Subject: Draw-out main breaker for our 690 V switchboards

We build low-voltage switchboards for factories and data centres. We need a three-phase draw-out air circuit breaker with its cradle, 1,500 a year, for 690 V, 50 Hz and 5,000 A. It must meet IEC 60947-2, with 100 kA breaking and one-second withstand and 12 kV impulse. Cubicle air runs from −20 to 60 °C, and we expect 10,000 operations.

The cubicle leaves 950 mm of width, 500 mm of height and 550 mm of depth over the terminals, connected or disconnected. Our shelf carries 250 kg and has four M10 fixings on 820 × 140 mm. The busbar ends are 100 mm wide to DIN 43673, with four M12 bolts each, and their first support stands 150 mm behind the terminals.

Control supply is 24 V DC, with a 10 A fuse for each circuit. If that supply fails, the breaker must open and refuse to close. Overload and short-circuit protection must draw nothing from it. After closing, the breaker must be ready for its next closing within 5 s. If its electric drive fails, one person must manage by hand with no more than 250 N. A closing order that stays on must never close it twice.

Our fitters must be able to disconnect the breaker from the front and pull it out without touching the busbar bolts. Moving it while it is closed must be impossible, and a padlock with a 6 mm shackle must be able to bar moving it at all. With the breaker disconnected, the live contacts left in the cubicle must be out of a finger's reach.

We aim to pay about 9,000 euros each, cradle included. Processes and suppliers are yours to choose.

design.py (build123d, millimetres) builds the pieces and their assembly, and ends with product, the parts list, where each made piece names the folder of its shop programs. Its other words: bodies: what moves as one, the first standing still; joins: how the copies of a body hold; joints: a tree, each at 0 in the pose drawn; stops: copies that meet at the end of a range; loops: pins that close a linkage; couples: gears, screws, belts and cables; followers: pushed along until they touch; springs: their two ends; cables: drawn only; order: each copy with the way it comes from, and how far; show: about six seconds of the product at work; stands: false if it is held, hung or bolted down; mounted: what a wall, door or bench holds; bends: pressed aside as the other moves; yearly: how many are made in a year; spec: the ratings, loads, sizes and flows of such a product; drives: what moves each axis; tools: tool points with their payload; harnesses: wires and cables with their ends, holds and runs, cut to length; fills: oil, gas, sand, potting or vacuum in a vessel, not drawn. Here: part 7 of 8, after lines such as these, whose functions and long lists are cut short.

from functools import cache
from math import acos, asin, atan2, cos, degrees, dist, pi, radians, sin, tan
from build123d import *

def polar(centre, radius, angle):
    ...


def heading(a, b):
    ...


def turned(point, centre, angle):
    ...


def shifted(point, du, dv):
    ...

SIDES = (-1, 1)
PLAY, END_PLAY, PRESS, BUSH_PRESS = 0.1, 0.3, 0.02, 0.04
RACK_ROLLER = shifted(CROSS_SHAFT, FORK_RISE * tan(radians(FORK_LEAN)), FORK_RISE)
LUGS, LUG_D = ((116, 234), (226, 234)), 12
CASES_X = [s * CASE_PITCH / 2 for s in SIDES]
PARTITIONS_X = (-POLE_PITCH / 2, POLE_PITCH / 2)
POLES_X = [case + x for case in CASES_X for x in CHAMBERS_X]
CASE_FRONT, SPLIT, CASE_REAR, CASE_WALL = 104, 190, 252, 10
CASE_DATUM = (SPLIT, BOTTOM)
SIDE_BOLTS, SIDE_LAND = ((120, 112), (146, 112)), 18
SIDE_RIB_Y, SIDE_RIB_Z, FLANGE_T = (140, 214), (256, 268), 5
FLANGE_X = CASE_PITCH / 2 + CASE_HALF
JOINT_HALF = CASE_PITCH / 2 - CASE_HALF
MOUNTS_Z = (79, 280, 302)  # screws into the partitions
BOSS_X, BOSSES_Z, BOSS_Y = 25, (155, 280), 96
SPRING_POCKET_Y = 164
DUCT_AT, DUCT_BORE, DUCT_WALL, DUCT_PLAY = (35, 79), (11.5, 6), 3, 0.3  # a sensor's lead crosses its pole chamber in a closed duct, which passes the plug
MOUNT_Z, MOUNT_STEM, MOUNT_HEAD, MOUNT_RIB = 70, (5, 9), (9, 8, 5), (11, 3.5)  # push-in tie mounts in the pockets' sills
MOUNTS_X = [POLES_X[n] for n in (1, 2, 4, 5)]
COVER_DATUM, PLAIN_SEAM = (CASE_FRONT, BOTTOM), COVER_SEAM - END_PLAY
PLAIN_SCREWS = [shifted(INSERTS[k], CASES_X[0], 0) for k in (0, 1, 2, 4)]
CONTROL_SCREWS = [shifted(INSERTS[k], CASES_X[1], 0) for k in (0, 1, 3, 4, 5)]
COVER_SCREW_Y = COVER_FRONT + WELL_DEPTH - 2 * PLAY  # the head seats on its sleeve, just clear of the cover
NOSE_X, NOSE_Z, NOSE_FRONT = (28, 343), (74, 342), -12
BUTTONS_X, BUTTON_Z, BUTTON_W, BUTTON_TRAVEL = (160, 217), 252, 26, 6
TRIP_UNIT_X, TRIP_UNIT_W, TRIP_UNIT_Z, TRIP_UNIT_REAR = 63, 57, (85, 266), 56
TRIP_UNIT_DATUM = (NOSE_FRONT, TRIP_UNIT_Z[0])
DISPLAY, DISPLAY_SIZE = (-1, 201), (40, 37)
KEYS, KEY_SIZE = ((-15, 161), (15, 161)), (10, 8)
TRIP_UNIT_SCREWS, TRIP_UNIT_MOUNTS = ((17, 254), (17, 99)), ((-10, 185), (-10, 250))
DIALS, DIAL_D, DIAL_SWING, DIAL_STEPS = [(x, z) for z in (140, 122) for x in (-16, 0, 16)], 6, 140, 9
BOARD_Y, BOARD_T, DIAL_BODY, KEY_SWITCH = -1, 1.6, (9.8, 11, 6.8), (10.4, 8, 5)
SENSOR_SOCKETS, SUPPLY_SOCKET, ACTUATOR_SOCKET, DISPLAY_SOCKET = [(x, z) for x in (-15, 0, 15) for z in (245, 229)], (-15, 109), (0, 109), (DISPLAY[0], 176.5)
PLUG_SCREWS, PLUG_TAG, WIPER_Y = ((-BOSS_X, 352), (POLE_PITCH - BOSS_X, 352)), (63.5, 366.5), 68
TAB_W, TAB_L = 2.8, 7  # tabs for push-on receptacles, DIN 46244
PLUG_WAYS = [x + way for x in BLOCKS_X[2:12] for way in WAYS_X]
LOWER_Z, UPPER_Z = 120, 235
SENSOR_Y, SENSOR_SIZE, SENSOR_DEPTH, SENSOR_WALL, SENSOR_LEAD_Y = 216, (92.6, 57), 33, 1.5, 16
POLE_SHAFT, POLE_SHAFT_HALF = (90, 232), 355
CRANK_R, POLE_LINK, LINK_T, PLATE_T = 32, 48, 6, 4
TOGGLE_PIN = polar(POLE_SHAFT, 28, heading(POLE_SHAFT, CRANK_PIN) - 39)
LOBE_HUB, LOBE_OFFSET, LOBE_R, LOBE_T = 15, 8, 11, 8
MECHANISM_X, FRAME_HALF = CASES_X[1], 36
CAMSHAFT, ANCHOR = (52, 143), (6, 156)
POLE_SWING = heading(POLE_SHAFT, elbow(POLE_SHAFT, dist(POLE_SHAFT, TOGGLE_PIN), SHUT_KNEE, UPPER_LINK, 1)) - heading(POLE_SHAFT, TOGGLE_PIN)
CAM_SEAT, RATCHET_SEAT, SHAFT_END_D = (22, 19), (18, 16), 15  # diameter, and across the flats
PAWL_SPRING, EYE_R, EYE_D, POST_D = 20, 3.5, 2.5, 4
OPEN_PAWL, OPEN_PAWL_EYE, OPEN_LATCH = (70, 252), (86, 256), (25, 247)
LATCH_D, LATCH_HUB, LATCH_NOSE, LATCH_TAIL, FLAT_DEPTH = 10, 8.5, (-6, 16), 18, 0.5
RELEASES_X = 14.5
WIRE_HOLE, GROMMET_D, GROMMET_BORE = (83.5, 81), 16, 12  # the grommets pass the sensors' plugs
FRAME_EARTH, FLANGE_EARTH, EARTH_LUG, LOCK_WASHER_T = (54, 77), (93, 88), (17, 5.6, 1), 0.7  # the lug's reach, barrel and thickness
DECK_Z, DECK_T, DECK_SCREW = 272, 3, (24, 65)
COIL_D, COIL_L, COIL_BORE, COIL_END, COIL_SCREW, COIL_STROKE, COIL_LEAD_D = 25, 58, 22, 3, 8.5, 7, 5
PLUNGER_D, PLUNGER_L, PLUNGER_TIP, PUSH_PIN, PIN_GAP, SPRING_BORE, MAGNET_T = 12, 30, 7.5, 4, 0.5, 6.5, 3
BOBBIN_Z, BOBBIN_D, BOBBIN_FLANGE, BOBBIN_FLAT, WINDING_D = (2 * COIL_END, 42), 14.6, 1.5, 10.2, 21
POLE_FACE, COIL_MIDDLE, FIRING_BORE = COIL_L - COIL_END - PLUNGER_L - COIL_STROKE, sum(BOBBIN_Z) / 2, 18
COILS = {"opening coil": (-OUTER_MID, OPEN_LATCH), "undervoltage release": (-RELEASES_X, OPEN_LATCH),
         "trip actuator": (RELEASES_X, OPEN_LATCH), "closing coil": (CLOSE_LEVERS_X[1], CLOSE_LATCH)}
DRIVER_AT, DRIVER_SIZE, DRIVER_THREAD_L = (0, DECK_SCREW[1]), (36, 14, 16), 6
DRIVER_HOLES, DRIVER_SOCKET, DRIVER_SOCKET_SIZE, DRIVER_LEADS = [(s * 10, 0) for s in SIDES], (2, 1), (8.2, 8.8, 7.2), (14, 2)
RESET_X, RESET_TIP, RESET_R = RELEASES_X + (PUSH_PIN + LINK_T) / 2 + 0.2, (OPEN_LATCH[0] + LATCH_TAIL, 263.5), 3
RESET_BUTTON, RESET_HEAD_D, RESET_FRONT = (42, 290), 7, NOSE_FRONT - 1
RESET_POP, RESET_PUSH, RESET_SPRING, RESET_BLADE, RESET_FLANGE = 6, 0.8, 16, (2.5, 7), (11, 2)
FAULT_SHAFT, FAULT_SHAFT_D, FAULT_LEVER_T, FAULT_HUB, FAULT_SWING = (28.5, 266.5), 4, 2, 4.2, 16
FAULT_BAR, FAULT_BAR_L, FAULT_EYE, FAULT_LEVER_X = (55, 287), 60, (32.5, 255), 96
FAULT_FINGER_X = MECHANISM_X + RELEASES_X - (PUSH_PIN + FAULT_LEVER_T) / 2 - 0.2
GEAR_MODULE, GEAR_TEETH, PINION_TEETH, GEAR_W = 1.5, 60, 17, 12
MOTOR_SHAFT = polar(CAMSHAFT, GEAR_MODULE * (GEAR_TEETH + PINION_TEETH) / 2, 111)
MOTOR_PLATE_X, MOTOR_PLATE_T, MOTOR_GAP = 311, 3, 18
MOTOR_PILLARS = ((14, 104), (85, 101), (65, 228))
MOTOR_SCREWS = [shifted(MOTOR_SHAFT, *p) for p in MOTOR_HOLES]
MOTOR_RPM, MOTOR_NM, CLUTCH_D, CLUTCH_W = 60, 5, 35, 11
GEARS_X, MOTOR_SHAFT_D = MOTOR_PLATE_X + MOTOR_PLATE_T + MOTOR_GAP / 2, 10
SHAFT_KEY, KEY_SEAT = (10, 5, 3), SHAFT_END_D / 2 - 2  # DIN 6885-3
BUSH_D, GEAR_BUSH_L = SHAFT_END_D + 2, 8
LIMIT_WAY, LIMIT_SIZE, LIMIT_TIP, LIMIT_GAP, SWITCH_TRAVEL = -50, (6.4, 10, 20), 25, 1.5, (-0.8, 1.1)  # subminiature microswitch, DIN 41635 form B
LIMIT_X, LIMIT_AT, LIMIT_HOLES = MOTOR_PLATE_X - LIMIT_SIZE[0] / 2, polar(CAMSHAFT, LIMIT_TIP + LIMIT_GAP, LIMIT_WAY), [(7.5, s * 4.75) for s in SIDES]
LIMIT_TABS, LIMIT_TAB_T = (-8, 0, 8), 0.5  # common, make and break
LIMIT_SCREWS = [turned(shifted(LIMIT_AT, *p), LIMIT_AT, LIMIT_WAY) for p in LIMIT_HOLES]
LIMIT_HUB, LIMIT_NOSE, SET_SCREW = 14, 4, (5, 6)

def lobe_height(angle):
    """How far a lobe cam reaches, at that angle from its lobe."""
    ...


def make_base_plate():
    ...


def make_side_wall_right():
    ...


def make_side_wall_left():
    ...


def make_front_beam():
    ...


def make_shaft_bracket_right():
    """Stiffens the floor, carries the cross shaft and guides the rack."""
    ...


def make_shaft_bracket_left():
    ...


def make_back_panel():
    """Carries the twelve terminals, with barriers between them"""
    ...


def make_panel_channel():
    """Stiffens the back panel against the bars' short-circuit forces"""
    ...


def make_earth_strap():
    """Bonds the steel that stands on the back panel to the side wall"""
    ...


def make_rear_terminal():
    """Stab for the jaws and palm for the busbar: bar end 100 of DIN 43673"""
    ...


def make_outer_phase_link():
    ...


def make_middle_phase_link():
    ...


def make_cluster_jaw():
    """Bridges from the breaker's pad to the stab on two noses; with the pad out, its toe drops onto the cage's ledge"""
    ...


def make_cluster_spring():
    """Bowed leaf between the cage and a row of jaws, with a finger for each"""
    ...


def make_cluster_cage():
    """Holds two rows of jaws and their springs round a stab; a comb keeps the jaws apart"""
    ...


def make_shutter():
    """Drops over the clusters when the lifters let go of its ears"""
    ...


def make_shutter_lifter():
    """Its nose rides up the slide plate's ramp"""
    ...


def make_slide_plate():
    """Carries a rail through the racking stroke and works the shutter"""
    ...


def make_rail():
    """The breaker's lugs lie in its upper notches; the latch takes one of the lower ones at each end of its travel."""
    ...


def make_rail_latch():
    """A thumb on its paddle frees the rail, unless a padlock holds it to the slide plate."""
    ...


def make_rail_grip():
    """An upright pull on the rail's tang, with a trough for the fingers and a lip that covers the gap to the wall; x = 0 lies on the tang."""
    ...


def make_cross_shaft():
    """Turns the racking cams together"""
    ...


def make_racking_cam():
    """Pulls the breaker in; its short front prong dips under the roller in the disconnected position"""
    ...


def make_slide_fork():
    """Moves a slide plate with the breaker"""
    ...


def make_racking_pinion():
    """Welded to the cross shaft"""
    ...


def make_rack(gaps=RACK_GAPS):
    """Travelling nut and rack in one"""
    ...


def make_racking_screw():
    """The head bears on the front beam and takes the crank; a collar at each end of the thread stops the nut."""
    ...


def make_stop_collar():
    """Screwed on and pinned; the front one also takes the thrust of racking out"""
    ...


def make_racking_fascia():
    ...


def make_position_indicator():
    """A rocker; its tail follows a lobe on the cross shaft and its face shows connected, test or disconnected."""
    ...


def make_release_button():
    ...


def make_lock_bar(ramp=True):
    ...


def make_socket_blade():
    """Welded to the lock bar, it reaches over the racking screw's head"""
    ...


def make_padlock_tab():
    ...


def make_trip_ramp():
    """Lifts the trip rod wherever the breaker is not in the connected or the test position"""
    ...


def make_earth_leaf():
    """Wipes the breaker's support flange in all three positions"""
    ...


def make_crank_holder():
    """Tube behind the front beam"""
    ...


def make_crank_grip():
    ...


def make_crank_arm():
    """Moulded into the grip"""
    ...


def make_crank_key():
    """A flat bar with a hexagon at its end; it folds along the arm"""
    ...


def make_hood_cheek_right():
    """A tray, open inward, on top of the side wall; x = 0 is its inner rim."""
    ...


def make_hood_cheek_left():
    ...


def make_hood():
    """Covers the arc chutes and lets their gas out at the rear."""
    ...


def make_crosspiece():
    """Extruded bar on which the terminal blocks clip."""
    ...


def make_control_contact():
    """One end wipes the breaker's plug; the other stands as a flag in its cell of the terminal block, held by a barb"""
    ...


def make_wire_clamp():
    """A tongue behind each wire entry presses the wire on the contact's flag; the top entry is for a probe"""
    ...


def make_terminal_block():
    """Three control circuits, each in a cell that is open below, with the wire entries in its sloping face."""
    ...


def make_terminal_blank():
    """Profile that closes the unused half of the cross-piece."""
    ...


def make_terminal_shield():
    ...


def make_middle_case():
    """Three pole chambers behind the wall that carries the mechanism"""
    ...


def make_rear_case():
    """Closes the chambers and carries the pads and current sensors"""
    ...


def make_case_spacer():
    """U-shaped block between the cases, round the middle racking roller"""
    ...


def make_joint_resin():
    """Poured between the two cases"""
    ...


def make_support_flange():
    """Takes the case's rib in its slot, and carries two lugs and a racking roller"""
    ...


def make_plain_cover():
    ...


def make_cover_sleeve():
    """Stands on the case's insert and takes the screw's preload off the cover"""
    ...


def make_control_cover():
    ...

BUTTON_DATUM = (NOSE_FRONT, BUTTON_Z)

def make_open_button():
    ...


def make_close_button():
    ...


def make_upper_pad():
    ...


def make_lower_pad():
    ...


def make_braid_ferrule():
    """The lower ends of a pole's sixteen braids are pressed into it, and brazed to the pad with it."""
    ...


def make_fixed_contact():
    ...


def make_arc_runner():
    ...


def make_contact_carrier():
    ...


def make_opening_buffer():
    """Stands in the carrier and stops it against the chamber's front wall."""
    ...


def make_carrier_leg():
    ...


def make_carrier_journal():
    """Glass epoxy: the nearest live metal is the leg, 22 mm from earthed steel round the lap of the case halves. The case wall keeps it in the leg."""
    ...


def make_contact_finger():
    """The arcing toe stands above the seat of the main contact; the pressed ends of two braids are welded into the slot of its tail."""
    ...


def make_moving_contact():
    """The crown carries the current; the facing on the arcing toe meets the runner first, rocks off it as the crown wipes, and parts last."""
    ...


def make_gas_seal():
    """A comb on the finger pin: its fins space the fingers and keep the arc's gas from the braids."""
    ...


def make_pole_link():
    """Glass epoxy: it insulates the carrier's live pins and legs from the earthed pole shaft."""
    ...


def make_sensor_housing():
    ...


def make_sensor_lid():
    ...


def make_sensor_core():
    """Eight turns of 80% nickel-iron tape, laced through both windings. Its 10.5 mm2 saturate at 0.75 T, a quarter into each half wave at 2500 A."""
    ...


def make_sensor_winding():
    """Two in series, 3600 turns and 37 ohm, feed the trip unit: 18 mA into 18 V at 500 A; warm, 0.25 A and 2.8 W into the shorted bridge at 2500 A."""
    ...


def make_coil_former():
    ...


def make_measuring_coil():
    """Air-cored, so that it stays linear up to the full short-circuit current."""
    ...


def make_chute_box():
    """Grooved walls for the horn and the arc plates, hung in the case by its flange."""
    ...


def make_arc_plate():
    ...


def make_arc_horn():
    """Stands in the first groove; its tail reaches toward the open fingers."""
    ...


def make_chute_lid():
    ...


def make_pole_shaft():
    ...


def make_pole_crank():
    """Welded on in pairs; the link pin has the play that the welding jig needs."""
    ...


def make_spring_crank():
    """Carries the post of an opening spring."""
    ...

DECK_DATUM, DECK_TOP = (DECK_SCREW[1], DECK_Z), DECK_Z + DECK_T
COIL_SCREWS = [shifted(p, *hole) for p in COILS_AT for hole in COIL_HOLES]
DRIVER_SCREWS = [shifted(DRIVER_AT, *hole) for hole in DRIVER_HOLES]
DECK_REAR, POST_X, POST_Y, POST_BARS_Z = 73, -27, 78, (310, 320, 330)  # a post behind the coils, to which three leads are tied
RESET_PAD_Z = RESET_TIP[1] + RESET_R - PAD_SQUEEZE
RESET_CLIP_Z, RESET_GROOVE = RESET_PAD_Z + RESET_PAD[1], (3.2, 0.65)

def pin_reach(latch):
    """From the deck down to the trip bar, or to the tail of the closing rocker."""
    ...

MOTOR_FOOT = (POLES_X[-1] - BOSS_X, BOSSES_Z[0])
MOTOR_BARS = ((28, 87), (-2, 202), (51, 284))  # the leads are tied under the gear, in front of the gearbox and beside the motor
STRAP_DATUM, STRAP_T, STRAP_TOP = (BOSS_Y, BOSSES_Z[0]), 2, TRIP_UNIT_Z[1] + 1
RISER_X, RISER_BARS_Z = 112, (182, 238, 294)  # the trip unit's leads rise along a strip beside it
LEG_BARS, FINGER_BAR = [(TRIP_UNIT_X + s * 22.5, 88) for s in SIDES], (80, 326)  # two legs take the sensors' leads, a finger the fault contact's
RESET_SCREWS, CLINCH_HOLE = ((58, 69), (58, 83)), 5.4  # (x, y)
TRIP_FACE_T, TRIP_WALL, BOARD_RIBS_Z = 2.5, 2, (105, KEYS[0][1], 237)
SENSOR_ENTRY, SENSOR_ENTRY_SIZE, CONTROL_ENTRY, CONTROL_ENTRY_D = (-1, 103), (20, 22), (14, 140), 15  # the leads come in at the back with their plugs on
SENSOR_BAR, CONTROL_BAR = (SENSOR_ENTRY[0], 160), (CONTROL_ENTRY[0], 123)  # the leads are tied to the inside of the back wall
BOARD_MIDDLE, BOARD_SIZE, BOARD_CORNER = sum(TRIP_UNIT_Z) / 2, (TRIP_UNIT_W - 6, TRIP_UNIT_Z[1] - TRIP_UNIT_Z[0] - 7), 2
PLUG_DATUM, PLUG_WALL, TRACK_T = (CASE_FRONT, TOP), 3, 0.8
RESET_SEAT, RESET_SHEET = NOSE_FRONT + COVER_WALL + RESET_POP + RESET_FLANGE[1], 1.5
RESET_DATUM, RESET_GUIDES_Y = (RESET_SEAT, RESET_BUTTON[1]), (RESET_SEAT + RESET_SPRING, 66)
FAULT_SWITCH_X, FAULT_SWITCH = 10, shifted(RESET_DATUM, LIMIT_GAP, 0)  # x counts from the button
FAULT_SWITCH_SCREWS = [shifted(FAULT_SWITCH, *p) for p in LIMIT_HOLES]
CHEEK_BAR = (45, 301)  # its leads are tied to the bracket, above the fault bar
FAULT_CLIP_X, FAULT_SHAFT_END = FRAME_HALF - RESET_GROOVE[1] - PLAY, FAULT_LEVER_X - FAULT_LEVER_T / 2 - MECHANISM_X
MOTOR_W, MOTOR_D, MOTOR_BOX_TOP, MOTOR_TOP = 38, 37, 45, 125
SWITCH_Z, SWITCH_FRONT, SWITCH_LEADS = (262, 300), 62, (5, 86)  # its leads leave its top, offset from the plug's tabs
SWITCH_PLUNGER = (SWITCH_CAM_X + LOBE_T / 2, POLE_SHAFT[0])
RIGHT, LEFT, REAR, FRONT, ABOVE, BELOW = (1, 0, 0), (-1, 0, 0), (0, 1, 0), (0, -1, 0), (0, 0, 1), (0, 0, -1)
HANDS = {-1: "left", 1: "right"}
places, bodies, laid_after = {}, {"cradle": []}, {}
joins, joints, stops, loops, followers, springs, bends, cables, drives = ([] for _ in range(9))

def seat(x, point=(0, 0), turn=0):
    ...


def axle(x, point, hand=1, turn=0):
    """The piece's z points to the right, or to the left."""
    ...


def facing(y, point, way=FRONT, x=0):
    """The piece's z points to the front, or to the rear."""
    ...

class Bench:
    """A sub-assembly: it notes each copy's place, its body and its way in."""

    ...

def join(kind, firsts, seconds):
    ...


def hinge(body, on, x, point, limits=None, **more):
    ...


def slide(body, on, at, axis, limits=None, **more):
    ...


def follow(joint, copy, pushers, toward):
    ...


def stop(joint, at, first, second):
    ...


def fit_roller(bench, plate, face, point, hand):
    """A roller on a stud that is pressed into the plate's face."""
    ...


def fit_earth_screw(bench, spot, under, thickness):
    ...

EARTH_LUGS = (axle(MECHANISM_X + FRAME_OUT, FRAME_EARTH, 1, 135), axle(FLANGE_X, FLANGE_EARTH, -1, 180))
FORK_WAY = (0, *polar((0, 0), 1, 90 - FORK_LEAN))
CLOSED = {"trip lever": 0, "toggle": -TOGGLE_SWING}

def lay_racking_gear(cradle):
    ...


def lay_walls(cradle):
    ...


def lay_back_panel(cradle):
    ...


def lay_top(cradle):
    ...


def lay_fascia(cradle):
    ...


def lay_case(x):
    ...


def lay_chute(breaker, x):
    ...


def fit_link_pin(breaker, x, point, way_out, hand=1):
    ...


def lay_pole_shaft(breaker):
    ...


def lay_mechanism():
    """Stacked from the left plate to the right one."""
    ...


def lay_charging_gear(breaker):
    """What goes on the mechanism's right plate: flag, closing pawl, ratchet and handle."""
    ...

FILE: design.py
def lay_motor(breaker):
    inner, ratio, mesh = MOTOR_PLATE_X + MOTOR_PLATE_T, GEAR_TEETH / PINION_TEETH, heading(CAMSHAFT, MOTOR_SHAFT)
    unit, wheel, outside = Bench("charging motor", "breaker"), Bench("output gear", "camshaft"), Bench("gear plate", "breaker")
    plates = [unit.one("Motor plate", seat(MOTOR_PLATE_X, CAMSHAFT)), outside.one("Gear plate", seat(inner + MOTOR_GAP, CAMSHAFT))]
    for s, bench, plate in zip(SIDES, (unit, outside), plates):
        join("press", bench.screw("Bush 15x8", [axle(GEARS_X + s * (CLUTCH_W / 2 + 0.2), CAMSHAFT, s)]), plate)
    unit.screw("Motor standoff", [axle(inner, p) for p in MOTOR_PILLARS])
    unit.screw("Thread lock screw M4x8", [axle(MOTOR_PLATE_X, p, -1) for p in MOTOR_PILLARS])
    motor = unit.unit(("Gear motor", seat(MOTOR_PLATE_X, MOTOR_SHAFT)), ("Gear motor shaft", axle(MOTOR_PLATE_X, MOTOR_SHAFT, turn=mesh)), "motor pinion", LEFT)
    unit.screw("Thread lock screw M4x8", [axle(inner, p) for p in MOTOR_SCREWS])
    pinion = unit.one("Motor pinion", seat(GEARS_X, MOTOR_SHAFT, mesh), RIGHT, body="motor pinion")
    nose = seat(LIMIT_X, polar(LIMIT_AT, -LIMIT_GAP, LIMIT_WAY), LIMIT_WAY - 90)
    switch = unit.unit(("Limit switch", seat(LIMIT_X, LIMIT_AT, LIMIT_WAY)), ("Limit switch plunger", nose), "limit switch", LEFT)
    laid_after["limit switch"] = unit.screw("Screw 2.9x9.5", [axle(inner, p) for p in LIMIT_SCREWS])[-1]
    spot = seat(GEARS_X - CLUTCH_W / 2 - GEAR_BUSH_L - 0.5, CAMSHAFT, LIMIT_WAY + 90)
    cam = breaker.one("Limit cam", spot, RIGHT, 120, body="camshaft")
    breaker.screw("Set screw", [spot * Pos(-LOBE_T / 2, 0, (SHAFT_END_D + PRESS) / 2 + SET_SCREW[1])], 20, body="camshaft")
    breaker.take(unit, RIGHT, 120)
    slide("limit switch", "breaker", (LIMIT_X, *LIMIT_AT), (0, *polar((0, 0), 1, LIMIT_WAY)), SWITCH_TRAVEL)
    follow("limit switch", switch[1], cam, -1)
    laid_after["motor unit"] = breaker.screw("Screw 4.8x16", [facing(BOSS_Y - MOTOR_PLATE_T, MOTOR_FOOT)], 110)[-1]
    breaker.one("Shaft key", seat(GEARS_X, shifted(CAMSHAFT, 0, KEY_SEAT)), body="camshaft", path=[(0, 0, 5), (80, 0, 0)])
    gear = wheel.one("Output gear", seat(GEARS_X, CAMSHAFT, mesh))
    clutch = wheel.one("One-way clutch", axle(GEARS_X, CAMSHAFT), RIGHT)
    breaker.take(wheel, RIGHT, 120)
    breaker.one("Gear guard", seat(inner, CAMSHAFT), RIGHT, 120)
    breaker.take(outside, RIGHT, 120)
    breaker.screw("Thread lock screw M4x8", [axle(inner + MOTOR_GAP + MOTOR_PLATE_T, p) for p in MOTOR_PILLARS])
    join("press", pinion, motor[1])
    join("press", clutch, [gear, "Camshaft-1"])
    hinge("motor pinion", "breaker", GEARS_X, MOTOR_SHAFT)
    drives.append({"joint": "camshaft", "by": motor, "rated": round(0.95 * MOTOR_NM * ratio), "peak": round(1.5 * MOTOR_NM * ratio), "speed": round(6 * MOTOR_RPM / ratio), "brake": False})
    return [{"follows": "motor pinion", "drive": "camshaft", "ratio": -ratio, "between": [pinion, gear]}]


def lay_release(deck, name):
    """A shunt release stands on its pole and pushes when it is fed. A sprung one hangs under its pole and pushes when that lets go."""
    (dx, latch), release, spool = COILS[name], Bench(name, "breaker"), Bench(f"{name} winding", "breaker")
    sprung = {"undervoltage release": ("Cone pole", "Undervoltage winding", "Undervoltage plunger"), "trip actuator": ("Magnet pole", "Trip winding", "Sprung plunger")}
    pole_piece, winding_piece, plunger_piece = sprung.get(name, ("Cone pole", "Shunt winding", "Shunt plunger"))
    x, y, shunt = MECHANISM_X + dx, latch[0] + LATCH_TAIL, name not in sprung
    spot, mouth = (Pos(x, y, DECK_TOP), BELOW) if shunt else (Pos(x, y, DECK_TOP + COIL_L) * Rot(0, 180, 0), ABOVE)
    height = lambda z: (y, (spot * Pos(0, 0, z)).position.Z)
    cup = release.one("Coil cup", spot)
    armature = Bench(f"{name} plunger", name)
    plunger = armature.one(plunger_piece, spot)
    if shunt:
        join("press", armature.one("Push pin 4x80" if latch == OPEN_LATCH else "Push pin 4x90", spot * Pos(0, 0, -pin_reach(latch)), mouth), plunger)
    release.take(armature, mouth)
    bobbin, winding = spool.one("Coil bobbin", spot), spool.one(winding_piece, spot, in_place="wound")
    release.take(spool, mouth)
    release.spring("Return spring" if shunt else "Firing spring", x, ("breaker", height(BOBBIN_Z[0])), (name, height(COIL_L)), mouth, body="breaker")
    end = Bench(f"{name} pole", "breaker")
    face = pole = end.one(pole_piece, spot)
    if pole_piece == "Magnet pole":
        face = end.one("Ring magnet", spot * Pos(0, 0, POLE_FACE - MAGNET_T), BELOW)
        join("glue", face, pole)
    release.take(end, mouth)
    deck.take(release, ABOVE)
    join("glue", winding, bobbin)  # wound on and varnished
    join("press", pole, cup)
    slide(name, "breaker", (x, *height(BOBBIN_Z[1] + 1)), BELOW, [0, COIL_STROKE], **({"after": CLOSED} if name == "trip actuator" else {}))
    for at, other in zip((0, COIL_STROKE), (cup, face) if shunt else (face, cup)):
        stop(name, at, plunger, other)
    rated, peak = (20, 60) if shunt else (18, 32)  # the magnet's pull, or the firing spring's push
    drives.append({"joint": name, "by": [winding, plunger], "rated": rated, "peak": peak, "speed": 500, "brake": False})


SETTINGS = ("long-time current", "short-time current", "instantaneous current", "long-time delay", "short-time delay", "earth-fault current")


def lay_fault_shaft(breaker):
    rocker = Bench("fault shaft", "fault shaft")
    finger = breaker.one("Fault finger", seat(FAULT_FINGER_X, FAULT_SHAFT), ABOVE, body=rocker.body)
    shaft = rocker.one("Fault shaft", axle(MECHANISM_X, FAULT_SHAFT))
    join("press", [finger, rocker.one("Fault lever", seat(FAULT_LEVER_X, FAULT_SHAFT), LEFT)], shaft)
    breaker.take(rocker, LEFT, 100)
    breaker.fit("Clip 3.2", [axle(MECHANISM_X + s * FAULT_CLIP_X, FAULT_SHAFT, s, -90) for s in SIDES], ABOVE, 30, body=rocker.body)
    breaker.spring("Pawl spring", FAULT_LEVER_X, (rocker.body, FAULT_EYE), ("breaker", (TRIP_UNIT_REAR, FAULT_EYE[1])), LEFT, 20, inset=EYE_R)
    hinge(rocker.body, "breaker", MECHANISM_X, FAULT_SHAFT, [-FAULT_SWING, 0])
    follow(rocker.body, finger, "Reset pad-1", 1)


def lay_controls(breaker):
    mid, deck = MECHANISM_X, Bench("coil deck", "breaker")
    carrier = Bench("trip unit strap", "breaker")
    strap = carrier.one("Trip unit strap", seat(POLES_X[3], STRAP_DATUM))
    join("press", carrier.screw("Clinch nut", [facing(TRIP_UNIT_REAR + STRAP_T, p, REAR, TRIP_UNIT_X) for p in TRIP_UNIT_MOUNTS]), strap)
    join("press", carrier.screw("Clinch nut", [seat(x, (y, STRAP_TOP - STRAP_T), 180) for x, y in RESET_SCREWS], 10), strap)
    breaker.take(carrier, FRONT)
    breaker.screw("Screw 4.8x16", [facing(BOSS_Y - STRAP_T, (POLES_X[3] + s * BOSS_X, z)) for s in SIDES for z in BOSSES_Z])
    lay_fault_shaft(breaker)
    deck.one("Coil deck", seat(mid, DECK_DATUM))
    for name in COILS:
        lay_release(deck, name)
    deck.one("Coil driver", Pos(*shifted(DRIVER_AT, mid, 0), DECK_TOP), ABOVE)
    laid_after["coils"] = deck.screw("Thread lock screw M3x8", [seat(mid + dx, (y, DECK_Z), 180) for dx, y in COIL_SCREWS + DRIVER_SCREWS])[-1]
    clip = deck.one("Clip 3.2", Pos(mid + RELEASES_X, RESET_TIP[0], RESET_CLIP_Z), LEFT, 12, body="trip actuator")
    join("glue", deck.one("Reset pad", Pos(mid + RELEASES_X, RESET_TIP[0], RESET_PAD_Z), BELOW, 30, body="trip actuator"), clip)
    breaker.take(deck, ABOVE)
    breaker.screw("Thread lock screw M4x8", [Pos(mid + s * DECK_SCREW[0], DECK_SCREW[1], DECK_TOP) for s in SIDES])

    plunger = (*SWITCH_PLUNGER, POLE_SHAFT[1] + lobe_height(POLE_SWING))
    switch = breaker.unit(("Auxiliary switch", Pos(POLES_X[-1], BOSS_Y, BOSSES_Z[1])), ("Auxiliary switch plunger", Pos(*plunger)), "auxiliary switch", ABOVE)
    breaker.screw("Screw 4.8x16", [facing(BOSS_Y - 3, (POLES_X[-1] + s * BOSS_X, BOSSES_Z[1])) for s in SIDES], 30)
    slide("auxiliary switch", "breaker", (*SWITCH_PLUNGER, SWITCH_Z[0] + 5), ABOVE, [0, 3.5])
    follow("auxiliary switch", switch[1], "Lobe cam-5", -1)
    plug = Bench("control plug", "breaker")
    tracks = plug.fit("Plug strip", [seat(x, PLUG_DATUM) for x in PLUG_WAYS])
    join("overmould", plug.one("Control plug", seat(mid, PLUG_DATUM), BELOW), tracks)
    breaker.take(plug, FRONT)
    laid_after["control plug"] = breaker.screw("Screw 4.8x16", [facing(CASE_FRONT - PLUG_WALL, p, x=mid) for p in PLUG_SCREWS])[-1]

    breaker.one("Trip unit case", seat(TRIP_UNIT_X, TRIP_UNIT_DATUM), FRONT)
    laid_after["trip unit case"] = breaker.screw("Screw M4x8", [facing(TRIP_UNIT_REAR - TRIP_WALL, p, x=TRIP_UNIT_X) for p in TRIP_UNIT_MOUNTS], 90)[-1]
    circuit = Bench("trip board", "breaker")
    board = circuit.one("Trip board", facing(BOARD_Y + BOARD_T, (TRIP_UNIT_X, BOARD_MIDDLE)))
    for name, point in zip(SETTINGS, DIALS):
        spot = facing(BOARD_Y, point, x=TRIP_UNIT_X)
        dial = circuit.unit(("Setting dial", spot), ("Setting dial shaft", spot), name, FRONT)
        join("solder", dial[0], board)
        joints.append({"name": name, "type": "hinge", "on": "breaker", "moves": name, "at": tuple((spot * Pos(0, 0, DIAL_BODY[2] / 2)).position), "axis": REAR, "range": [-DIAL_SWING, DIAL_SWING], "holds_by": dial})
    breaker.take(circuit, FRONT)
    front = Bench("trip unit front", "breaker")
    face = front.one("Trip unit face", seat(TRIP_UNIT_X, TRIP_UNIT_DATUM))
    join("glue", front.one("Display", Pos(TRIP_UNIT_X + DISPLAY[0], NOSE_FRONT + TRIP_FACE_T, DISPLAY[1]), REAR), face)
    join("glue", front.one("Light guide", seat(TRIP_UNIT_X, TRIP_UNIT_DATUM), REAR), face)
    front.one("Keypad", Pos(TRIP_UNIT_X, BOARD_Y, KEYS[0][1]), REAR)
    breaker.take(front, FRONT)
    breaker.screw("Screw 2.9x13", [facing(BOARD_Y - 3, p, x=TRIP_UNIT_X) for p in TRIP_UNIT_SCREWS])
    join("snap", breaker.one("Dial lid", seat(TRIP_UNIT_X, TRIP_UNIT_DATUM), FRONT), face)

def lay_fault_indicator(breaker):
    (x, z), holder = RESET_BUTTON, Bench("reset bracket", "breaker")
    bracket = holder.one("Reset bracket", seat(x, RESET_DATUM))
    switch_x, nose = x + FAULT_SWITCH_X, (RESET_SEAT, z)
    switch = holder.unit(("Fault switch", seat(switch_x, FAULT_SWITCH)), ("Fault switch plunger", seat(switch_x, nose, -90)), "fault switch", FRONT)
    holder.screw("Screw 2.9x6.5", [axle(switch_x + LIMIT_SIZE[0] / 2 + RESET_SHEET, p) for p in FAULT_SWITCH_SCREWS])
    holder.spring("Reset spring", x, ("reset button", nose), ("breaker", (RESET_GUIDES_Y[0], z)), FRONT)
    button = holder.one("Reset button", seat(x, RESET_DATUM), FRONT, body="reset button")
    breaker.take(holder, FRONT)
    breaker.screw("Thread lock screw M4x8", [Pos(*p, STRAP_TOP + RESET_SHEET) for p in RESET_SCREWS])
    bar = breaker.one("Pin 4x60", axle(FAULT_LEVER_X + FAULT_LEVER_T / 2, FAULT_BAR, -1), LEFT, 80, body="fault shaft")
    join("press", bar, "Fault lever-1")
    slide("reset button", "breaker", (x, RESET_GUIDES_Y[0], z), FRONT, [-RESET_PUSH, RESET_POP], after={**CLOSED, "trip actuator": COIL_STROKE}, holds_by=[bar, button])
    stop("reset button", -RESET_PUSH, button, bracket)
    stop("reset button", RESET_POP, button, "Control cover-1")
    slide("fault switch", "breaker", (switch_x, *FAULT_SWITCH), REAR, SWITCH_TRAVEL)
    follow("fault switch", switch[1], button, -1)


def lay_covers(breaker):
    breaker.one("Plain cover", seat(0, COVER_DATUM), FRONT)
    cover = Bench("control cover", "breaker")
    cover.one("Control cover", seat(0, COVER_DATUM))
    for name, x in zip(("Open button", "Close button"), BUTTONS_X):
        cover.one(name, seat(x, BUTTON_DATUM), REAR, body=name.lower())
        slide(name.lower(), "breaker", (x, *BUTTON_DATUM), REAR, [0, BUTTON_TRAVEL], holds_by="hand")
    breaker.take(cover, FRONT)
    breaker.screw("Cover sleeve", [facing(CASE_FRONT, p) for p in PLAIN_SCREWS + CONTROL_SCREWS], 130)
    breaker.screw("Cover screw", [facing(COVER_SCREW_Y, p) for p in PLAIN_SCREWS + CONTROL_SCREWS], 130)


def lay_breaker(cradle):
    breaker = Bench("breaker", "breaker")
    (left_case, left_halves), (right_case, right_halves) = (lay_case(x) for x in CASES_X)
    breaker.take(left_case)
    group = Bench("spacer", "breaker")
    spacer = group.one("Case spacer", seat(0, RACK_ROLLER))
    group.one("Roller", axle(0, RACK_ROLLER), BELOW)
    join("press", group.screw("Pin 10x22", [axle(-JOINT_HALF, RACK_ROLLER)]), spacer)
    breaker.take(group, RIGHT)
    breaker.take(right_case, RIGHT)
    breaker.washered("Bolt M8x55", "Washer M8", [axle(JOINT_HALF + CASE_WALL, SIDE_BOLTS[1])], path=[(58, 0, 0), (0, -80, 0)])
    breaker.fit("Nut M8", [axle(-JOINT_HALF - CASE_WALL, SIDE_BOLTS[1], -1)], path=[(-12, 0, 0), (0, -80, 0)])
    join("glue", breaker.one("Joint resin", seat(0, CASE_DATUM), in_place="poured"), left_halves + right_halves)
    for s in SIDES:
        group = Bench(f"{HANDS[s]} flange", "breaker")
        flange = group.one("Support flange", seat(s * (FLANGE_X + FLANGE_T / 2), CASE_DATUM))
        lugs = group.screw("Pin 12x28", [axle(s * FLANGE_X, p, s) for p in LUGS])
        fit_roller(group, flange, s * (FLANGE_X + FLANGE_T), RACK_ROLLER, s)
        join("press", lugs, flange)
        breaker.take(group, (s, 0, 0))
        breaker.screw("Screw M8x25", [axle(s * (FLANGE_X + FLANGE_T), p, s) for p in SIDE_BOLTS])
        for p in SIDE_BOLTS[::-1]:
            breaker.fit("Nut M8", [axle(s * (FLANGE_X - CASE_WALL), p, -s)], path=[(-s * 14, 0, 0), (0, -80, 0)])
    for x in POLES_X:
        lay_chute(breaker, x)
    lay_pole_shaft(breaker)
    breaker.take(lay_mechanism(), FRONT, 200)
    breaker.screw("Screw 6.3x25", [facing(CASE_FRONT - PLATE_T, (MECHANISM_X + x, z)) for x in PARTITIONS_X for z in MOUNTS_Z], 120)
    fit_link_pin(breaker, MECHANISM_X, TOGGLE_PIN, (0, -100, 10), -1)
    lay_charging_gear(breaker)
    for spot in EARTH_LUGS:
        laid_after["earth screws"] = fit_earth_screw(breaker, spot, "Earth lug", EARTH_LUG[2])
    lay_controls(breaker)
    lay_fault_indicator(breaker)
    gearing = lay_motor(breaker)
    lay_covers(breaker)
    cradle.take(breaker, path=[[20 * v for v in FORK_WAY], (0, 0, 400)])
    return gearing


machine = Bench("machine", "cradle")
machine.one("Base plate", Pos())
couples = lay_racking_gear(machine)
lay_walls(machine)
lay_fascia(machine)
couples += lay_breaker(machine)
lay_back_panel(machine)
lay_top(machine)


# ---------------------------------------------------------------- wiring

CONTROL_WIRE, SIGNAL_WIRE = "1 mm2 PTFE", "AWG22 PTFE"
SENSOR_CABLE, SENSOR_CABLE_D = "2x2x0.14 twisted pair PTFE cable", 3
TIE_ROOM, BOND_BEND = 0.3, 13
WAYS = {"trip unit": (0, 1), "alarm": (4, 5), "fault contact": (6, 7, 8), "opening coil": (9, 10), "undervoltage release": (11, 12), "closing coil": (13, 14), "motor": (16, 17),
        **{f"contact {k + 1}": range(18 + 3 * k, 21 + 3 * k) for k in range(4)}}
harnesses = []


def harness(name, after, ends, holds, runs, **conductors):
    harnesses.append({"name": name, "after": after, "ends": ends, "holds": holds, "runs": runs, **conductors})


def end(on, by, at, out, **more):
    return {"on": on, "by": by, "at": at, "out": out, **more}


def row_of(on, by, points, out, **more):
    """Single terminals side by side, numbered from 1."""
    middle = [sum(values) / len(points) for values in zip(*points)]
    return end(on, by, middle, out, pins={str(k): point for k, point in enumerate(points, 1)}, **more)


def plug_tabs(circuit, **more):
    """Insulated receptacles on that circuit's tabs of the control plug."""
    return row_of("Control plug-1", "spade 2.8", [(PLUG_WAYS[way], *PLUG_TAG) for way in WAYS[circuit]], BELOW, **more)


def tie(on, bar, side, d, along, **more):
    """A bundle of that diameter, tied against that side of a bar whose face lies at this point."""
    return {"tie": on, "at": [v + s * (d / 2 + TIE_ROOM) for v, s in zip(bar, side)], "along": along, **more}


def covered(cover, *via):
    return {"via": via, "cover": cover}


def coil_lead(name):
    """The leads leave the winding by the hole in the back of its cup."""
    (dx, latch), winding = COILS[name], next(drive["by"][0] for drive in drives if drive["joint"] == name)
    height = COIL_MIDDLE if winding.startswith("Shunt") else COIL_L - COIL_MIDDLE
    return end(winding, "lead", (MECHANISM_X + dx, latch[0] + LATCH_TAIL + WINDING_D / 2, DECK_TOP + height), REAR)


def post_tie(k, side, d, **more):
    return tie("Coil deck-1", (MECHANISM_X + POST_X, POST_Y + side[1] * DECK_T / 2, POST_BARS_Z[k]), side, d, RIGHT, **more)


def case_tie(bar, aside, d, depth=0):
    return tie("Trip unit case-1", (TRIP_UNIT_X + bar[0] + aside, TRIP_UNIT_REAR - TRIP_WALL - depth, bar[1]), FRONT, d, ABOVE)


def pair(nets, first, second, wire, amps, colours=("red", "black")):
    return [[net, f"{first}.{k}", f"{second}.{k}", f"{wire} {colour}", amps] for k, (net, colour) in enumerate(zip(nets, colours), 1)]


def wire_sensors():
    """Each sensor's own cable: through its duct, along the foot of the cases, and up the back of the trip unit's case to its socket.

    Cables that take the same way share its ties; each has its place in them, given as its layer and its step aside.
    """
    d, pitch, (duct_x, duct_z) = SENSOR_CABLE_D, SENSOR_CABLE_D + PLAY, DUCT_AT
    entry_x, entry_z = shifted(SENSOR_ENTRY, TRIP_UNIT_X, 0)
    bars = {f"mount {k}": (f"Tie mount-{k}", x, CASE_FRONT - MOUNT_HEAD[2], MOUNT_Z) for k, x in enumerate(MOUNTS_X, 1)}
    bars |= {f"{hand} leg": ("Trip unit strap-1", x, BOSS_Y - STRAP_T, z) for hand, (x, z) in zip(HANDS.values(), LEG_BARS)}
    grommets = lambda aside, *sides: [(MECHANISM_X + s * (FRAME_HALF + PLATE_T / 2), *shifted(WIRE_HOLE, aside, -2)) for s in sides]
    routes = (  # stretch by stretch: free length, points, tie, layer, step aside; and last the length to the case's tie
        ((144, [(-248, 112, 76), (-215, 97, 72)], "mount 1", 0, 0), (114, [], "mount 2", 1, 0), (110, [(-20, 89, 82), (11, 88, 85)], "left leg", 1, 0), 107),
        ((144, [(-133, 112, 76), (-100, 97, 72)], "mount 2", 0, 0), (110, [(-20, 93, 80), (11, 92, 83)], "left leg", 0, -0.5), 111),
        ((134, [(-24, 116, 84), (0, 95, 89)], "left leg", 0, 0.5), 110),
        ((88, [(103, 112, 86)], "right leg", 0, 0.5), 110),
        ((90, [(212, 112, 76)], "mount 3", 0, 0), (101, [*grommets(pitch / 2, -1), (120, 87, 83)], "right leg", 0, -0.5), 110),
        ((92, [(328, 114, 77)], "mount 4", 0, 0), (121, [(250, 86, 77), *grommets(0, 1)], "mount 3", 1, 0), (102, [*grommets(-pitch / 2, -1), (120, 84, 83)], "right leg", 1, 0), 106))
    for n, (pole, (*route, rise), (socket_x, socket_z)) in enumerate(zip(POLES_X, routes, SENSOR_SOCKETS), 1):
        x, lane, layer = pole + duct_x, (n - 1) // 2 - 1, (n - 1) % 2
        ends = {"sensor": end(f"Sensor housing-{n}", "lead", (x, SENSOR_Y + SENSOR_LEAD_Y, LOWER_Z - SENSOR_SIZE[1] / 2), BELOW),
                "board": {"board": "Trip board-1", "ref": f"J{n}", "keyed": "the pole's number on a marker sleeve"}}
        holds = {"duct": {"by": "glue", "on": f"Middle case-{1 if pole < 0 else 2}", "at": (x, SPRING_POCKET_Y + 2, duct_z - 1), "along": FRONT, "after": laid_after[f"sensor {n}"]},  # neutral silicone
                 "case": case_tie(SENSOR_BAR, lane * pitch, d, layer * pitch)}
        run = ["sensor", 75, (x, SENSOR_Y, duct_z), "duct"]
        for length, points, hold, depth, aside in route:
            on, bar_x, bar_y, bar_z = bars[hold]
            holds[hold] = tie(on, (bar_x, bar_y - depth * pitch, bar_z + aside * pitch), FRONT, d, RIGHT)
            run += [length, *points, hold]
        run += [rise, (entry_x + 4 * lane, 74, entry_z - 11 - 3 * layer), (entry_x + lane * pitch, TRIP_UNIT_REAR, entry_z + 1 - 5 * layer), "case",
                132 - 14 * layer, (TRIP_UNIT_X + 0.8 * socket_x, 47 - 8 * layer, socket_z - 25), "board"]
        nets = ((f"FEED{n}A", "brown", 0.25), (f"FEED{n}B", "white", 0.25), (f"COIL{n}", "yellow", 0.001), ("MID", "green", 0.001))
        cores = [[net, str(k), str(k), colour, amps] for k, (net, colour, amps) in enumerate(nets, 1)]
        harness(f"Sensor {n}", laid_after["trip unit case"], ends, holds, [run], cables=[{"kind": SENSOR_CABLE, "d": d, "from": "sensor", "to": "board", "cores": cores}])


def wire_trip_unit():
    """Its control loom and the actuator's leads share the riser's ties; a loop of each inside the case lets the board be plugged before it is seated."""
    entry_x, entry_z = shifted(CONTROL_ENTRY, TRIP_UNIT_X, 0)
    ties = lambda aside, d: {"case": case_tie(CONTROL_BAR, aside, d),
                             **{f"riser {k}": tie("Trip unit strap-1", (RISER_X + aside, TRIP_UNIT_REAR + STRAP_T, z), REAR, d, ABOVE) for k, z in enumerate(RISER_BARS_Z, 1)}}
    rising = lambda aside: ((entry_x + aside, TRIP_UNIT_REAR, entry_z), (94, 66, 154 - 2 * aside), "riser 1", 55, "riser 2", 55, "riser 3")
    ends = {"board": {"board": "Trip board-1", "ref": "J7"}, "supply": plug_tabs("trip unit"), "alarm": plug_tabs("alarm")}
    runs = [covered("braid", "board", 112, (48, 28, 118), (56, 30, 136), (66, 34, 124), (73, 42, 110), "case", 80, *rising(-1.6)),
            covered("twisted", "riser 3", 63, (RISER_X - 2, 68, 322), "supply"), covered("twisted", "riser 3", 68, (124, 66, 324), "alarm")]
    wires = [*pair(("+24V", "GND"), "board", "supply", SIGNAL_WIRE, 0.1), ["FAULT_A", "board.3", "alarm.1", f"{SIGNAL_WIRE} violet", 0.1], ["FAULT_B", "board.4", "alarm.2", f"{SIGNAL_WIRE} grey", 0.1]]
    harness("Trip unit", laid_after["trip unit case"], ends, ties(-1.6, 3.4), runs, wires=wires)
    ends = {"board": {"board": "Trip board-1", "ref": "J8", "fitted_in_place": True}, "coil": coil_lead("trip actuator")}
    runs = [covered("twisted", "board", 108, (64, 22, 116), (72, 22, 136), (80, 30, 126), (80, 42, 111), "case", 80, *rising(1.6), 64, (126, 76, 318), "post"),
            covered("sleeve", "post", 64, (184, 82, 315), (196, 68, 310), "coil")]
    harness("Trip actuator", laid_after["trip unit case"], ends, {**ties(1.6, 2.4), "post": post_tie(1, REAR, 3, after=laid_after["coils"])}, runs,
            wires=pair(("RAW", "FIRE"), "board", "coil", SIGNAL_WIRE, 0.5, ("orange", "white")))


def wire_releases():
    plug, driver_top = laid_after["control plug"], DECK_TOP + DRIVER_SIZE[2]
    socket, leads = ((MECHANISM_X + DRIVER_AT[0] + dx, DRIVER_AT[1] + dy, driver_top) for dx, dy in (DRIVER_SOCKET, DRIVER_LEADS))
    harness("Opening coil", plug, {"coil": coil_lead("opening coil"), "plug": plug_tabs("opening coil")}, {"post": post_tie(0, FRONT, 3.7)},
            [covered("sleeve", "coil", 32, "post", 68, (180, 72, 324), "plug")], wires=pair(("C1", "C2"), "coil", "plug", CONTROL_WIRE, 6.7))
    harness("Closing coil", plug, {"coil": coil_lead("closing coil"), "plug": plug_tabs("closing coil")}, {},
            [covered("sleeve", "coil", 80, (225, 64, 302), (225, 72, 320), "plug")], wires=pair(("A1", "A2"), "coil", "plug", CONTROL_WIRE, 6.7))
    harness("Undervoltage coil", laid_after["coils"], {"coil": coil_lead("undervoltage release"), "driver": end("Coil driver-1", "JST VH 2", socket, ABOVE, row=RIGHT, fitted_in_place=True)}, {},
            [covered("sleeve", "coil", 36, (174, 66, 310), "driver")], wires=pair(("HOLD+", "HOLD-"), "coil", "driver", CONTROL_WIRE, 1.5, ("orange", "white")))
    harness("Undervoltage supply", plug, {"driver": end("Coil driver-1", "lead", leads, ABOVE), "plug": plug_tabs("undervoltage release")}, {},
            [covered("twisted", "driver", 72, (207, 70, 310), (212, 72, 326), "plug")], wires=pair(("D1", "D2"), "driver", "plug", CONTROL_WIRE, 0.1))


def wire_contacts():
    """Changeover contacts: 1 is the common, 2 the break and 4 the make."""
    colours = ("black", "grey", "brown")
    for k in range(1, 5):
        circuit = f"contact {k}"
        leads = [(PLUG_WAYS[way] - SWITCH_LEADS[0], SWITCH_LEADS[1], SWITCH_Z[1]) for way in WAYS[circuit]]
        harness(f"Auxiliary {circuit}", laid_after["control plug"], {"switch": row_of("Auxiliary switch-1", "lead", leads, ABOVE), "plug": plug_tabs(circuit)}, {},
                [["switch", 64, "plug"]], wires=pair([f"{k}{pin}" for pin in (1, 2, 4)], "switch", "plug", CONTROL_WIRE, 10, colours))
    x, (y, z) = RESET_BUTTON[0] + FAULT_SWITCH_X, shifted(FAULT_SWITCH, LIMIT_SIZE[1], 0)
    ends = {"switch": row_of("Fault switch-1", "spade 2.8", [(x, y, z + dz) for dz in LIMIT_TABS], REAR), "plug": plug_tabs("fault contact")}
    holds = {"bracket": tie("Reset bracket-1", (x + LIMIT_SIZE[0] / 2, *CHEEK_BAR), LEFT, 4.4, REAR),
             "finger": tie("Trip unit strap-1", (FINGER_BAR[0], BOSS_Y - STRAP_T, FINGER_BAR[1]), FRONT, 4.4, RIGHT), "post": post_tie(2, REAR, 4.4)}
    harness("Fault contact", "Pin 4x60-1", ends, holds, [["switch", 26, "bracket"], covered("braid", "bracket", 68, (56, 72, 316), "finger", 75, "post"), ["post", 47, "plug"]],
            wires=pair(("81", "84", "82"), "switch", "plug", CONTROL_WIRE, 6, ("black", "brown", "grey")))


def wire_motor():
    """Wired on the bench. The limit switch feeds the motor by its break contact, and shorts it by its make contact when the spring is charged."""
    tabs = [(LIMIT_X, *turned(shifted(LIMIT_AT, LIMIT_SIZE[1] + TAB_L / 2, dz), LIMIT_AT, LIMIT_WAY)) for dz in LIMIT_TABS]
    under, front, upper = MOTOR_BARS
    holds = {"under": tie("Motor plate-1", (MOTOR_PLATE_X, *under), LEFT, 4.4, FRONT), "front": tie("Motor plate-1", (MOTOR_PLATE_X, *front), LEFT, 4.4, ABOVE),
             "upper": tie("Motor plate-1", (MOTOR_PLATE_X + MOTOR_PLATE_T, *upper), RIGHT, 3.7, ABOVE)}
    ends = {"switch": row_of("Limit switch-1", "flag 2.8", tabs, LEFT), "plug": plug_tabs("motor", after=laid_after["motor unit"]),
            "motor": end("Gear motor-1", "lead", (MOTOR_PLATE_X - MOTOR_W / 2, *shifted(MOTOR_SHAFT, -MOTOR_D / 2, MOTOR_BOX_TOP + 12)), FRONT),
            "splice": {"by": "splice", "at": (MOTOR_PLATE_X - 6, *shifted(front, -1, 26)), "along": ABOVE, "body": "breaker"}}
    runs = [["switch", 80, (288, 72, 112), (292, 52, 102), "under"], covered("braid", "under", 129, (306, 5, 102), (307, 0, 140), "front"), ["front", 27, "splice"],
            covered("sleeve", "splice", 39, (298, 0, 250), "motor"), covered("twisted", "splice", 92, (312, 6, 249), (319, 40, 258), "upper", 100, (305, 55, 320), (275, 58, 330), "plug")]
    wires = [["B1", "plug.2", "switch.3", f"{CONTROL_WIRE} red", 4], ["M+", "switch.1", "motor.1", f"{CONTROL_WIRE} red", 4],
             *[["B2", first, "splice.1", f"{CONTROL_WIRE} black", 4] for first in ("plug.1", "motor.2", "switch.2")]]
    harness("Charging motor", laid_after["limit switch"], ends, holds, runs, wires=wires)


def wire_display():
    """The tail lies in a fold behind the glass, long enough to be latched while the face is held off."""
    x, back, fold = TRIP_UNIT_X + DISPLAY[0], NOSE_FRONT + TRIP_FACE_T + 2, DISPLAY[1] + 8
    ends = {"glass": end("Display-1", "lead", (x, back + 0.3, DISPLAY[1] - DISPLAY_SIZE[1] / 2), ABOVE, row=RIGHT), "J9": {"board": "Trip board-1", "ref": "J9", "out": ABOVE}}
    harness("Display tail", "@trip board", ends, {}, [{"via": ["glass", 62, (x, back + 0.3, fold), (x, back + 2.2, fold + 2), (x, back + 4.1, fold), "J9"], "dressed": True}], cables=[{"kind": "FFC 4-way 1.0 pitch", "from": "glass", "to": "J9", "amps": 0.01}])


def wire_earth():
    """The bond is bent by hand: a quarter turn out of each lug, away from its plate, and then under the handle and the motor."""
    reach, axis = EARTH_LUG[0], EARTH_LUG[1] / 2 + PLAY
    on_lug = lambda lug, along, off: tuple((lug * Pos(along, 0, off)).position)
    ends = {name: end(plate, "ring M6", on_lug(lug, reach, axis), tuple(Plane(lug).x_dir), drawn=f"Earth lug-{k}")
            for k, (name, plate, lug) in enumerate(zip(("frame", "flange"), ("Frame plate right-1", "Support flange-2"), EARTH_LUGS), 1)}
    first, last = ([on_lug(lug, *polar((reach, axis + BOND_BEND), BOND_BEND, way)) for way in range(-72, turn, 18)] for lug, turn in zip(EARTH_LUGS, (20, 0)))
    harness("Earth bond", laid_after["earth screws"], ends, {}, [{"via": ["frame", 147, *first, (300, 54, 85), *last[::-1], "flange"], "dressed": True}],
            wires=[["PE", "frame.1", "flange.1", "4 mm2 green-yellow"]])


wire_earth()
wire_releases()
wire_contacts()
wire_sensors()
wire_trip_unit()
wire_display()
wire_motor()

if __name__ == "__main__":
    assembly = Compound(children=[
        *[place * make_base_plate() for place in places["Base plate"]],  # Base plate
        *[place * make_side_wall_left() for place in places["Side wall left"]],  # Side wall left
        *[place * make_side_wall_right() for place in places["Side wall right"]],  # Side wall right
        *[place * make_front_beam() for place in places["Front beam"]],  # Front beam
        *[place * make_shaft_bracket_left() for place in places["Shaft bracket left"]],  # Shaft bracket left
        *[place * make_shaft_bracket_right() for place in places["Shaft bracket right"]],  # Shaft bracket right
        *[place * make_back_panel() for place in places["Back panel"]],  # Back panel
        *[place * make_panel_channel() for place in places["Panel channel"]],  # Panel channel
        *[place * make_earth_strap() for place in places["Earth strap"]],  # Earth strap
        *[place * make_rear_terminal() for place in places["Rear terminal"]],  # Rear terminal
        *[place * make_outer_phase_link() for place in places["Outer phase link"]],  # Outer phase link
        *[place * make_middle_phase_link() for place in places["Middle phase link"]],  # Middle phase link
        *[place * make_cluster_jaw() for place in places["Cluster jaw"]],  # Cluster jaw
        *[place * make_cluster_spring() for place in places["Cluster spring"]],  # Cluster spring
        *[place * make_cluster_cage() for place in places["Cluster cage"]],  # Cluster cage
        *[place * make_shutter() for place in places["Shutter"]],  # Shutter
        *[place * make_shutter_lifter() for place in places["Shutter lifter"]],  # Shutter lifter
        *[place * make_slide_plate() for place in places["Slide plate"]],  # Slide plate
        *[place * make_rail() for place in places["Rail"]],  # Rail
        *[place * make_rail_latch() for place in places["Rail latch"]],  # Rail latch
        *[place * make_rail_grip() for place in places["Rail grip"]],  # Rail grip
        *[place * make_cross_shaft() for place in places["Cross shaft"]],  # Cross shaft
        *[place * make_racking_cam() for place in places["Racking cam"]],  # Racking cam
        *[place * make_slide_fork() for place in places["Slide fork"]],  # Slide fork
        *[place * make_racking_pinion() for place in places["Racking pinion"]],  # Racking pinion
        *[place * make_rack() for place in places["Rack"]],  # Rack
        *[place * make_racking_screw() for place in places["Racking screw"]],  # Racking screw
        *[place * make_stop_collar() for place in places["Stop collar"]],  # Stop collar
        *[place * make_racking_fascia() for place in places["Racking fascia"]],  # Racking fascia
        *[place * make_position_indicator() for place in places["Position indicator"]],  # Position indicator
        *[place * make_release_button() for place in places["Release button"]],  # Release button
        *[place * make_lock_bar() for place in places["Lock bar"]],  # Lock bar
        *[place * make_socket_blade() for place in places["Socket blade"]],  # Socket blade
        *[place * make_padlock_tab() for place in places["Padlock tab"]],  # Padlock tab
        *[place * make_trip_ramp() for place in places["Trip ramp"]],  # Trip ramp
        *[place * make_earth_leaf() for place in places["Earth leaf"]],  # Earth leaf
        *[place * make_crank_holder() for place in places["Crank holder"]],  # Crank holder
        *[place * make_crank_grip() for place in places["Crank grip"]],  # Crank grip
        *[place * make_crank_arm() for place in places["Crank arm"]],  # Crank arm
        *[place * make_crank_key() for place in places["Crank key"]],  # Crank key
        *[place * make_hood_cheek_left() for place in places["Hood cheek left"]],  # Hood cheek left
        *[place * make_hood_cheek_right() for place in places["Hood cheek right"]],  # Hood cheek right
        *[place * make_hood() for place in places["Hood"]],  # Hood
        *[place * make_crosspiece() for place in places["Crosspiece"]],  # Crosspiece
        *[place * make_control_contact() for place in places["Control contact"]],  # Control contact
        *[place * make_wire_clamp() for place in places["Wire clamp"]],  # Wire clamp
        *[place * make_terminal_block() for place in places["Terminal block"]],  # Terminal block
        *[place * make_terminal_blank() for place in places["Terminal blank"]],  # Terminal blank
        *[place * make_terminal_shield() for place in places["Terminal shield"]],  # Terminal shield
        *[place * make_middle_case() for place in places["Middle case"]],  # Middle case
        *[place * make_rear_case() for place in places["Rear case"]],  # Rear case
        *[place * make_case_spacer() for place in places["Case spacer"]],  # Case spacer
        *[place * make_joint_resin() for place in places["Joint resin"]],  # Joint resin
        *[place * make_support_flange() for place in places["Support flange"]],  # Support flange
        *[place * make_plain_cover() for place in places["Plain cover"]],  # Plain cover
        *[place * make_control_cover() for place in places["Control cover"]],  # Control cover
        *[place * make_cover_sleeve() for place in places["Cover sleeve"]],  # Cover sleeve
        *[place * make_open_button() for place in places["Open button"]],  # Open button
        *[place * make_close_button() for place in places["Close button"]],  # Close button
        *[place * make_upper_pad() for place in places["Upper pad"]],  # Upper pad
        *[place * make_lower_pad() for place in places["Lower pad"]],  # Lower pad
        *[place * make_braid_ferrule() for place in places["Braid ferrule"]],  # Braid ferrule
        *[place * make_fixed_contact() for place in places["Fixed contact"]],  # Fixed contact
        *[place * make_arc_runner() for place in places["Arc runner"]],  # Arc runner
        *[place * make_contact_carrier() for place in places["Contact carrier"]],  # Contact carrier
        *[place * make_opening_buffer() for place in places["Opening buffer"]],  # Opening buffer
        *[place * make_carrier_leg() for place in places["Carrier leg"]],  # Carrier leg
        *[place * make_carrier_journal() for place in places["Carrier journal"]],  # Carrier journal
        *[place * make_contact_finger() for place in places["Contact finger"]],  # Contact finger
        *[place * make_moving_contact() for place in places["Moving contact"]],  # Moving contact
        *[place * make_gas_seal() for place in places["Gas seal"]],  # Gas seal
        *[place * make_pole_link() for place in places["Pole link"]],  # Pole link
        *[place * make_sensor_housing() for place in places["Sensor housing"]],  # Sensor housing
        *[place * make_sensor_lid() for place in places["Sensor lid"]],  # Sensor lid
        *[place * make_sensor_core() for place in places["Sensor core"]],  # Sensor core
        *[place * make_sensor_winding() for place in places["Sensor winding"]],  # Sensor winding
        *[place * make_coil_former() for place in places["Coil former"]],  # Coil former
        *[place * make_measuring_coil() for place in places["Measuring coil"]],  # Measuring coil
        *[place * make_chute_box() for place in places["Chute box"]],  # Chute box
        *[place * make_arc_plate() for place in places["Arc plate"]],  # Arc plate
        *[place * make_arc_horn() for place in places["Arc horn"]],  # Arc horn
        *[place * make_chute_lid() for place in places["Chute lid"]],  # Chute lid
        *[place * make_pole_shaft() for place in places["Pole shaft"]],  # Pole shaft
        *[place * make_pole_crank() for place in places["Pole crank"]],  # Pole crank
        *[place * make_spring_crank() for place in places["Spring crank"]],  # Spring crank
